Factories that place surface-mount parts buy them sealed in the pockets of a 12 mm carrier tape. A packer of such parts needs a reel to carry this tape from its winding machine, through stores, to the customer's feeder. Empty reels come back, are wiped and are used again.

The operator fixes the tape's tail by hand, and the tail must slip out at the end without a jerk. Stores staff want to see how much tape is left without unwinding it. The parts are sensitive to static. Machines hold the reel square between a shoulder and clamp, each up to 20 mm across and able to reach 10 mm into its side, or between a holder's walls.

| Need | Target or limit |
|---|---|
| Volume | 1,000,000 a year |
| Price | 0.40 US dollars at most |
| Outside diameter | 178.5 to 180 mm |
| Overall width (EIA-481) | 18.4 mm at most |
| Room for tape 12 to 12.3 mm wide | 12.4 to 13.9 mm everywhere |
| Shaft hole | 13 ±0.2 mm |
| Shaft's drive vanes | 3 at 120°, up to 1.5 mm wide, within a 20.2 mm circle |
| Drive torque | 2 N m |
| Tightest bend of wound tape | 60 mm diameter |
| Capacity, layers 1.2 mm thick | 15 m at least |
| Tape tail | 1 to 4 mm thick, 15 mm held |
| Tape left | Readable to a tenth, at any fill |
| Labels | Two of 90 by 40 mm on one side |
| 2 N push on the edge of a side | Bends it 10 mm at most |
| Mass | 75 g at most |
| Surface resistivity | 10⁵ ohms a square at most |
| Storage and transport | −25 to 50 °C |

---

## What the tape and the machines fix

The outside diameter, shaft hole and tape room are given. The drum, the sides and the way the tail is held are mine to choose.

A coil 170 mm across stops 4.6 mm short of the rim. On a 60.4 mm drum it holds π/4 × (170² − 60.4²) / 1.2 = 16.5 m. A 100 mm drum would bend the tape less, but even filled to the rim it holds only 14.5 m. The extra 0.4 mm keeps moulding scatter from taking the drum below 60 mm.

Two loads matter: 2 N m from the shaft's vanes, and a 2 N push on a flange's edge. Tape pulled with, say, 2 N from the full coil gives only 2 × 0.085 = 0.17 N m.

## One piece or three

| Choice | Option | Verdict |
|---|---|---|
| Build | Two flanges joined to a drum | Simple moulds, but three million pieces a year to handle, and the tape room depends on the joints |
| | **One moulding** | Needs side slides in the mould; no assembly |
| Sides | Solid discs | About 11 g heavier, which can break the 75 g limit, and the coil is hidden |
| | **Four windows a flange** | Lighter, and the coil's edge shows |
| Tail | Adhesive | Leaves residue on a reused reel and can jerk at the end |
| | One 5 mm slot | Loose on 1 mm paper tape |
| | **Slots of 3, 4 and 5 mm** | The operator picks the closest fit |
| Static | Antistatic coat | Wears with wiping and reuse |
| | **Carbon in the resin** | Lasts as long as the reel |

The price aim decides for one piece.

## A tape room that lets the slides out

Two slides form the drum and the flanges' inner faces. They meet on a diameter and draw apart square to it, so their faces need draft. The usual 0.5° a side would open the room from 12.7 to 12.7 + 2 × 89.6 × tan 0.5° = 14.3 mm, over the limit. I use 0.25° and polished slides, which gives 13.5 mm at the widest, just inside the rim rounds. These are 0.15 mm, which makes 13.5 + 0.3 = 13.8 mm at the very edge; rounds of 0.3 mm would make it 14.1 mm, over the limit.

Along the meeting diameter the flanges stay parallel at 12.7 mm and guide every turn at two places. Rounds of 0.1 mm at the drum's roots leave 12.7 − 0.2 = 12.5 mm of flat winding face there. Rounds of 0.2 mm would leave 12.3 mm, under the 12.4 mm limit.

## Flanges between mass and stiffness

The flange is 1.5 mm thick along the middle of the label band, 1.3 mm at the band's edges and 1.2 mm at the rim behind the spokes. Half a millimetre more on both flanges would add about 18,400 mm² × 2 × 0.5 mm × 1.05 g/cm³ = 19 g and break the mass limit.

Thinner fails the other way. I estimate that 2 N bends the edge about 6 mm behind a plain spoke. Bending goes with the cube of thickness, so taking 0.3 mm off, which leaves 1.2 mm of a spoke's 1.5, would make that about 12 mm.

## Labels against windows

A 101 mm wide band across the flange takes the labels, with about 5 mm to spare at each end of a 90 mm label. Above and below the hub, such a label can be 45 mm high. The band lies 0.3 mm below the spokes and window frames, so a thin label does not rub on a holder's wall.

The windows take the space on either side of the band. Arc-shaped ticks on the spokes between them mark tenths of a full reel. Length grows with the square of the radius, so the ticks crowd outward, from 39.3 mm radius at one tenth to 81.2 mm at nine.

This split has a cost. Windows that keep to their own side of the band would show the coil only between radii of about 53.5 and 80 mm, which is from 31 to 87% full. One window in each flange therefore runs on beside its spoke as a strip 4 mm wide, inward between the labels to 38 mm radius and outward to 83 mm. That hides only the first 8% and the last 5% or so, less than a tenth each.

The strip weakens the flange, but on one side of the spoke only, so I reckon that it takes at most half the stiffness there. If the flange bends like a bar 59.4 mm long from drum to rim, the strip's inner part, 37.1 to 53.3 mm from the edge, gives (53.3³ − 37.1³) / 59.4³ = 48% of the bend. The 6 mm behind a plain spoke then grows to 6 × 1.48 = 8.9 mm. That is under 10 mm, but not surely: the strip also narrows the rim beside the spoke from 9.6 to 6.6 mm, which this sum leaves out.

## Hub and drive

A 1.5 mm web halfway along the drum carries the shaft hole, so the reel mounts either way round. The web alone would give the vanes a 1.5 mm edge to push on. A collar makes the hole 4.5 mm long, with 3.9 mm between its edge rounds. Its faces lie 5.9 mm below the spokes, within the clamp's reach.

The keyways are 3.5 mm wide and reach a 24.5 mm circle. A 1.5 mm vane has 1 mm of room on each side and enters easily. In return, it turns slightly and bears on its tip, with 2000 / (3 × 9.95) = 67 N each. That is 17 N per mm of collar; on the bare web it would be 45.

The tape slots begin at 11.2 mm radius. On that circle, slots and keyways leave 48 mm of web, so the average shear is (2000 / 11.2) / (48 × 1.5) = 2.5 MPa with the collar ignored. HIPS yields at about 20 MPa in tension, or 20 / √3 = 12 MPa in shear.

The web also has three 11 mm holes on a 44 mm circle, in line with the keyways.

## Holding the tail

Each slot runs 19 mm inward through drum and web, open across the tape's full width. It ends 11.2 mm from the axis, so even a tail pushed right in clears a 20 mm clamp by 1.2 mm; a clamp over 22 mm across could crush it. Its mouth flares by 0.4 mm a side. The bend there holds the first turn until later turns grip it, and nothing but friction resists the tail as it leaves.

Axial cores form the slots and shut against the slides. To reach the drum they must pass through the flanges, so each slot has a notch over it, 2 mm wider than the slot and reaching 1.3 mm past the winding face.

## Material and moulding

| Piece | Material | Process | What it asks of the shape |
|---|---|---|---|
| Reel | HIPS, conductive, carbon-black filled | Hot-runner injection mould with two side slides | Walls near 1.5 mm; 1° draft in hub and windows, 0.5° in the shaft hole; square window edges on the tape side, where core meets slide |

HIPS is cheap, tougher than plain polystyrene and stays stiff at 50 °C, so a dearer resin earns nothing here. Three hot tips feed the drum's lower end, midway between the slots. They leave the shaft hole clean and no runner to regrind. The gates part as the mould opens, and their pips must stay no higher than the spokes.

The shaft hole opens both ways from its middle, from 13.00 to 13.04 mm before its edge rounds. A shallow dimple, 5 mm across, marks one rim; 1.1 mm of wall remains under it.

## From mould to box

Nothing is bought in or assembled. The mould opens, both slides draw and the reel is ejected. It cools flat, is checked for flash, warp, tape room, hole and resistivity, and is packed.

## Check against the brief

| Target | Verdict |
|---|---|
| Volume | One moulding, no assembly; mould output to be tested |
| Price | Not costed; served by one piece, HIPS, thin walls and no runner waste. Resin, machine time and mould must be priced before release: at 67 g, resin at 6 dollars a kilogram would take the whole 0.40 |
| Outside diameter | Met: 179.2 mm, near mid-range, which leaves scatter 0.7 mm below and 0.8 mm above; a 180 mm rim would leave it none above |
| Overall width | Met: 16.3 mm over the spokes |
| Tape room | Met at nominal: 12.7 to 13.5 mm between the flat faces, 12.5 mm on the drum itself and 13.8 mm at the very rim. Roots this sharp crack more easily, and a warped flange can use up the 0.1 mm left at each limit, so the room must be measured on the first reels, and the slides or cooling corrected if it strays |
| Shaft hole and vanes | Met: 13.00 to 13.04 mm; keyways 3.5 mm wide to a 24.5 mm circle |
| Torque | To be tested: average shear in the web is low, but vane tips may dent the keyways |
| Tape bend | Met in the coil: 60.4 mm; the tail bends sharply at the slot's mouth, so its pockets must stay empty |
| Capacity | Met: 16.5 m |
| Tail | Met for size: widest slot 5 mm, 19 mm deep; grip and release to be tested |
| Tape left | Met: the coil's edge shows from 8 to 95% full, and less than a tenth is hidden at either end |
| Labels | Met: up to 45 mm high at 90 mm wide |
| Edge push | To be tested; about 6 mm estimated behind a plain spoke, and 9 mm or more behind the one with the long window. If it bends too far, the flanges must be thicker, at about 4 g for each 0.1 mm |
| Mass | Met: about 61 g at 1.05 g/cm³, and 67 g if the filler brings it to 1.15 |
| Resistivity | To be tested on moulded reels |
| −25 to 50 °C | To be tested, above all for cracking when cold |

Weak spots I accept:

- The slides' low draft may make the reel stick; release must be proved on the first shots.
- Even a light pinch, about 0.2 N a side behind a spoke, closes an empty reel's rim below the tape's width, so it must be held by the hub while tape goes on.
- The short collar does not keep the reel square by itself. Unclamped on a 12.7 mm pin it can lean atan(0.3 / 3.9) = 4.4°.
- Flow fronts knit behind the windows, slots and holes.
- Solvents craze HIPS, so returned reels must be wiped with water and mild detergent; whether that suits the packer is still to be asked. The reel cannot go into a 125 °C drying oven with its parts.

design.py (build123d, millimetres) builds the pieces and their assembly, and ends with product, the parts list, where each made piece names the folder of its shop programs. Its other words: order: each copy with the way it comes from, and how far; show: about six seconds of the product at work; stands: false if it is held, hung or bolted down; spins: how it spins; yearly: how many are made in a year; spec: the ratings, loads, sizes and flows of such a product.

FILE: design.py
"""7-inch reel for 12 mm carrier tape: one moulding of carbon-filled HIPS."""
from math import radians, sqrt, tan

from build123d import *


# Resin: carbon leads static charge from the tape to the arbor; surface resistivity to IEC 61340-5-3, conductive
RESIN = {"material": "HIPS", "compound": "conductive, carbon-black filled", "most_ohms_per_square": 1e5}

# Flanges and drum: EIA-481 and EIAJ RRM12B reel for 12 mm tape
REEL_D = 179.2  # near the middle of 180 +0/-1.5
DRUM_D = 60.4  # winding face, within 60 +1/0
GAP = 12.7  # between the flanges, from drum to rim where the slides meet
SLIDE_DRAFT = 0.25  # along the travel of the polished slides; at the drum the gap stays within 13 +-0.3
FLANGE = 1.6  # where the slides meet
WALL = 1.5  # drum and web
DRAFT = 1  # in hub and windows
ROOT_ROUND = 0.1  # leaves 12.5 of flat winding face
RIM_ROUND, EDGE_ROUND = 0.15, 0.3  # at the rim, on the flange's tape side and outer side
MOUTH_ROUND, WEB_ROUND = 1.2, 0.75

# Arbor hole: EIA-481, bore 13, keyways at least 1.5 wide to a circle of at least 20.2
ARBOR_D = 13
ARBOR_DRAFT = 0.5  # opens both ways from the middle
KEY_W, KEY_CIRCLE, KEY_CORNER = 3.5, 24.5, 0.5
KEYS, KEY_ANGLE = 3, 30
COLLAR_W, COLLAR_ROUND = 1.3, 0.3
COLLAR_H = 1.5  # each side of the web
HOLE_D, HOLE_CIRCLE = 11, 44
TEST_TORQUE = 2000  # N mm, from a vaned shaft

# Tape slots: angle, width, width of the notch in the flange
SLOTS = [(90, 3, 5), (210, 5, 7), (330, 4, 6)]
SLOT_DEPTH = 19
NOTCH_R = 31.5
LEAD_IN = 0.4  # flare at the winding face

# Outer faces: label band, and raised spokes and frames round the windows
LABEL_W = 101
FRAME_W, FRAME_ROUND = 2, 0.15
LABEL_DEPTH = 0.1
FRAME_H = 0.2
WINDOW_R = 80
RUN_ON_W, RUN_ON_Y = 4, 11.5  # strip that carries one window on beside its spoke
RUN_ON_IN, RUN_ON_OUT = 38, 83  # radii; they show the coil from 8 to 95% full
SPOKE_TAPER = 3
SPOKE_ROOT_W, SPOKE_W = 16, 13.5  # inside and outside the label band, at its edge
LABEL_CORNER, WINDOW_CORNER, WINDOW_TIP = 3.5, 4.5, 1.5
DIMPLE_D, DIMPLE_R = 5, 85.5
DIMPLE_DEPTH = 0.4

# Ticks at tenths of a full coil
COIL_D, TENTHS = 170, 10
TICK_W, TICK_SHORT, TICK_MARGIN = 0.4, 6.5, 0.8
TICK_DEPTH, TICK_DRAFT = 0.2, 15

REEL_R, DRUM_R, LABEL_X = REEL_D / 2, DRUM_D / 2, LABEL_W / 2
COLLAR_Z = WALL / 2 + COLLAR_H
FACE_Z = GAP / 2 + FLANGE
LABEL_Z = FACE_Z - LABEL_DEPTH
TOP_Z = FACE_Z + FRAME_H
RIM_Z = GAP / 2 + REEL_R * tan(radians(SLIDE_DRAFT))
NOTCH_Z = GAP / 2 - 2 * ROOT_ROUND


def drafted(outline, bottom, top, angle):
    """An outline raised from bottom to top; it narrows upward, or widens if the angle is negative."""
    base, solids = Plane.XY.offset(bottom), []
    for face in outline.faces():
        with BuildPart() as prism:
            extrude(base * face, amount=top - bottom, dir=(0, 0, 1))
            draft(prism.faces().filter_by(Plane.XY, reverse=True), base, angle)
        solids.append(prism.part)
    return solids


def spoke_edge(width, x):
    """Half the width of a tapered spoke at x."""
    return width / 2 - (x - LABEL_X) * tan(radians(SPOKE_TAPER))


def spoke(width, end):
    """A tapered strip along X, from the axis to end."""
    with BuildSketch() as strip:
        near, far = spoke_edge(width, 0), spoke_edge(width, end)
        Polygon((0, -near), (end, -far), (end, far), (0, near), align=None)
    return strip.sketch


def window_pair():
    """Two windows either side of a spoke, in which the edge of the coil is read."""
    with BuildSketch() as pair:
        Circle(WINDOW_R)
        split(bisect_by=Plane.YZ.offset(LABEL_X + FRAME_W))
        fillet(pair.vertices().group_by(Axis.X)[0], WINDOW_TIP)
        add(spoke(SPOKE_W, REEL_R), mode=Mode.SUBTRACT)
        fillet(pair.vertices().filter_by_position(Axis.Y, -SPOKE_W, SPOKE_W), WINDOW_CORNER)
    return pair.sketch


def run_on():
    """A strip beside a spoke, which carries one window on toward the drum and the rim."""
    near, far = [sqrt(r**2 - RUN_ON_Y**2) for r in (RUN_ON_IN + RUN_ON_W / 2, RUN_ON_OUT - RUN_ON_W / 2)]
    with BuildSketch() as strip:
        with Locations(((near + far) / 2, RUN_ON_Y)):
            SlotOverall(far - near + RUN_ON_W, RUN_ON_W)
    return strip.sketch


def frame_outline():
    """The raised spoke and the bead round its two windows."""
    with BuildSketch() as frame:
        Circle(WINDOW_R + FRAME_W)
        split(bisect_by=Plane.YZ.offset(LABEL_X))
        fillet(frame.vertices().group_by(Axis.X)[0], WINDOW_TIP + FRAME_W)
        add(spoke(SPOKE_ROOT_W, LABEL_X))
        fillet(frame.vertices().group_by(Axis.X)[1].filter_by_position(Axis.Y, -SPOKE_W, SPOKE_W), LABEL_CORNER)
        Circle(DRUM_R, mode=Mode.SUBTRACT)
    return frame.sketch


def scale_ticks():
    """Arcs that part the coil into equal lengths of tape; every second one crosses the spoke."""
    with BuildSketch() as ticks:
        for n in range(1, TENTHS):
            r = sqrt(DRUM_D**2 + n / TENTHS * (COIL_D**2 - DRUM_D**2)) / 2
            y = TICK_SHORT / 2 if n % 2 else spoke_edge(SPOKE_W if r > LABEL_X else SPOKE_ROOT_W, r) - TICK_MARGIN
            x = sqrt(r**2 - y**2)
            SlotArc(Edge.make_three_point_arc((x, -y), (r, 0), (x, y)), TICK_W)
    return ticks.sketch


def arbor_outline(margin=0):
    """Bore and keyways; with a margin, the collar round them."""
    with BuildSketch() as arbor:
        Circle(ARBOR_D / 2 + margin)
        with PolarLocations(KEY_CIRCLE / 4, KEYS, KEY_ANGLE):
            SlotOverall(KEY_CIRCLE / 2 + 2 * margin, KEY_W + 2 * margin)
        fillet(arbor.vertices().group_by(lambda v: round(Vector(v).length, 3))[0], KEY_CORNER)
    return arbor.sketch


def slot_outline(width):
    """A tape slot along X, which flares where it leaves the drum."""
    side = width / 2
    mouth = sqrt(DRUM_R**2 - (side + LEAD_IN) ** 2)
    flank = [(DRUM_R - SLOT_DEPTH, side), (mouth - LEAD_IN, side), (mouth + 2 * LEAD_IN, side + 3 * LEAD_IN)]
    with BuildSketch() as slot:
        Polygon(*[(x, -y) for x, y in flank], *flank[::-1], align=None)
    return slot.sketch


def tape_gap():
    """The upper half of the room that one slide forms: a flat wedge round the drum, opening toward +X."""
    with BuildPart() as gap:
        with BuildSketch(Plane.XZ):
            rise = REEL_D * tan(radians(SLIDE_DRAFT))
            Polygon((0, 0), (REEL_D, 0), (REEL_D, GAP / 2 + rise), (0, GAP / 2), align=None)
        extrude(amount=REEL_D, both=True)
        Hole(DRUM_R)
        fillet(gap.edges().filter_by(GeomType.ELLIPSE), ROOT_ROUND)
    return gap.part


def make_reel():
    with BuildPart() as reel:
        # Web, drum and flange, from the middle of the web up
        with BuildSketch(Plane.XZ) as section:
            foot = (DRUM_R - WALL, WALL / 2)
            mouth = (DRUM_R - WALL + (FACE_Z - WALL / 2) * tan(radians(DRAFT)), FACE_Z)
            Polygon((0, 0), (REEL_R, 0), (REEL_R, FACE_Z), mouth, foot, (0, WALL / 2), align=None)
            fillet(section.vertices().sort_by_distance((REEL_R, FACE_Z))[0], EDGE_ROUND)
            fillet(section.vertices().sort_by_distance(mouth)[0], MOUTH_ROUND)
            fillet(section.vertices().sort_by_distance(foot)[0], WEB_ROUND)
        revolve(axis=Axis.Z)

        # Tape gap: along Y, where the two wedges meet, the flanges are parallel and guide every turn
        with PolarLocations(0, 2):
            add(tape_gap(), mode=Mode.SUBTRACT)
        fillet(reel.edges().filter_by(GeomType.ELLIPSE), RIM_ROUND)

        # Label band
        with BuildSketch(Plane.XY.offset(LABEL_Z)):
            Rectangle(LABEL_W, REEL_D)
        extrude(amount=LABEL_DEPTH, mode=Mode.SUBTRACT)

        # Spokes, frames, windows and scales
        with BuildSketch(Plane.XY.offset(LABEL_Z)), PolarLocations(0, 2):
            add(frame_outline())
        extrude(amount=TOP_Z - LABEL_Z)
        with PolarLocations(0, 2):
            add(drafted(window_pair(), GAP / 2, TOP_Z, -DRAFT), mode=Mode.SUBTRACT)
        fillet(reel.edges().group_by(Axis.Z)[-1], FRAME_ROUND)
        add(drafted(run_on(), GAP / 2, TOP_Z, -DRAFT), mode=Mode.SUBTRACT)
        with PolarLocations(0, 2):
            add(drafted(scale_ticks(), TOP_Z - TICK_DEPTH, TOP_Z, -TICK_DRAFT), mode=Mode.SUBTRACT)

        # Collar, arbor hole and round holes
        add(drafted(arbor_outline(COLLAR_W), 0, COLLAR_Z, DRAFT))
        add(drafted(arbor_outline(), 0, COLLAR_Z, -ARBOR_DRAFT), mode=Mode.SUBTRACT)
        with BuildSketch(mode=Mode.PRIVATE) as holes, PolarLocations(HOLE_CIRCLE / 2, KEYS, KEY_ANGLE):
            Circle(HOLE_D / 2)
        add(drafted(holes.sketch, 0, COLLAR_Z, -DRAFT), mode=Mode.SUBTRACT)
        fillet(reel.faces().filter_by(Plane.XY).sort_by_distance((0, 0, COLLAR_Z))[0].edges(), COLLAR_ROUND)

        # Tape slots through web and drum, and their notches in the flange
        for angle, width, notch_width in SLOTS:
            with BuildSketch(mode=Mode.PRIVATE) as notch:
                Rectangle(NOTCH_R, notch_width, align=(Align.MIN, Align.CENTER))
            with Locations(Rot(Z=angle)):
                add(drafted(slot_outline(width), 0, NOTCH_Z, -DRAFT), mode=Mode.SUBTRACT)
                add(drafted(notch.sketch, NOTCH_Z, TOP_Z, -DRAFT), mode=Mode.SUBTRACT)

        # The lower flange and recess are like the upper ones
        mirror(about=Plane.XY)

        # Dimple in the upper rim
        centre = (0, -DIMPLE_R, LABEL_Z)
        with BuildSketch(Plane(centre, x_dir=(1, 0, 0), z_dir=(0, -1, 0))):
            Ellipse(DIMPLE_D / 2, DIMPLE_DEPTH)
            split(bisect_by=Plane.YZ)
        revolve(axis=Axis(centre, (0, 0, 1)), mode=Mode.SUBTRACT)
    return reel.part


if __name__ == "__main__":
    assembly = Compound(children=[
        Location((0, 0, TOP_Z)) * make_reel(),  # Reel-1
    ])

product = {
    "name": "7-inch SMT carrier tape reel",
    "yearly": 1000000,
    "pieces": {"Reel": {"folder": "reel", **RESIN, "finish": "#2e2c30 plastic"}},
    "order": [{"put": ["Reel-1"]}],
    "stands": False,
    "spins": {"axis": [0, 0, 1], "at": [0, 0, TOP_Z]},  # turned by that arbor or by the tape
    "show": [{"move": {"spin": 720}, "seconds": 6, "steady": True}],
    "spec": {
        "size": [REEL_D, REEL_D, 2 * TOP_Z],
        "grams": 64,
        "mates": [["Reel-1", "reel 178", [0, 0, TOP_Z + COLLAR_Z], [0, 0, 1]]],  # the 180 size, on the collar's face
        "loads": [  # the test torque at the drum, and a push on the rim
            {"on": "Reel-1", "newtons": round(TEST_TORQUE / DRUM_R), "way": [0, 1, 0], "at": [DRUM_R, 0, TOP_Z]},
            {"on": "Reel-1", "newtons": 2, "way": [0, 0, -1], "at": [0, REEL_R, TOP_Z + LABEL_Z]},
        ],
        "rpm": 200,
        "range_c": [-25, 50],
        "most_ohms_per_square": RESIN["most_ohms_per_square"],
    },
}
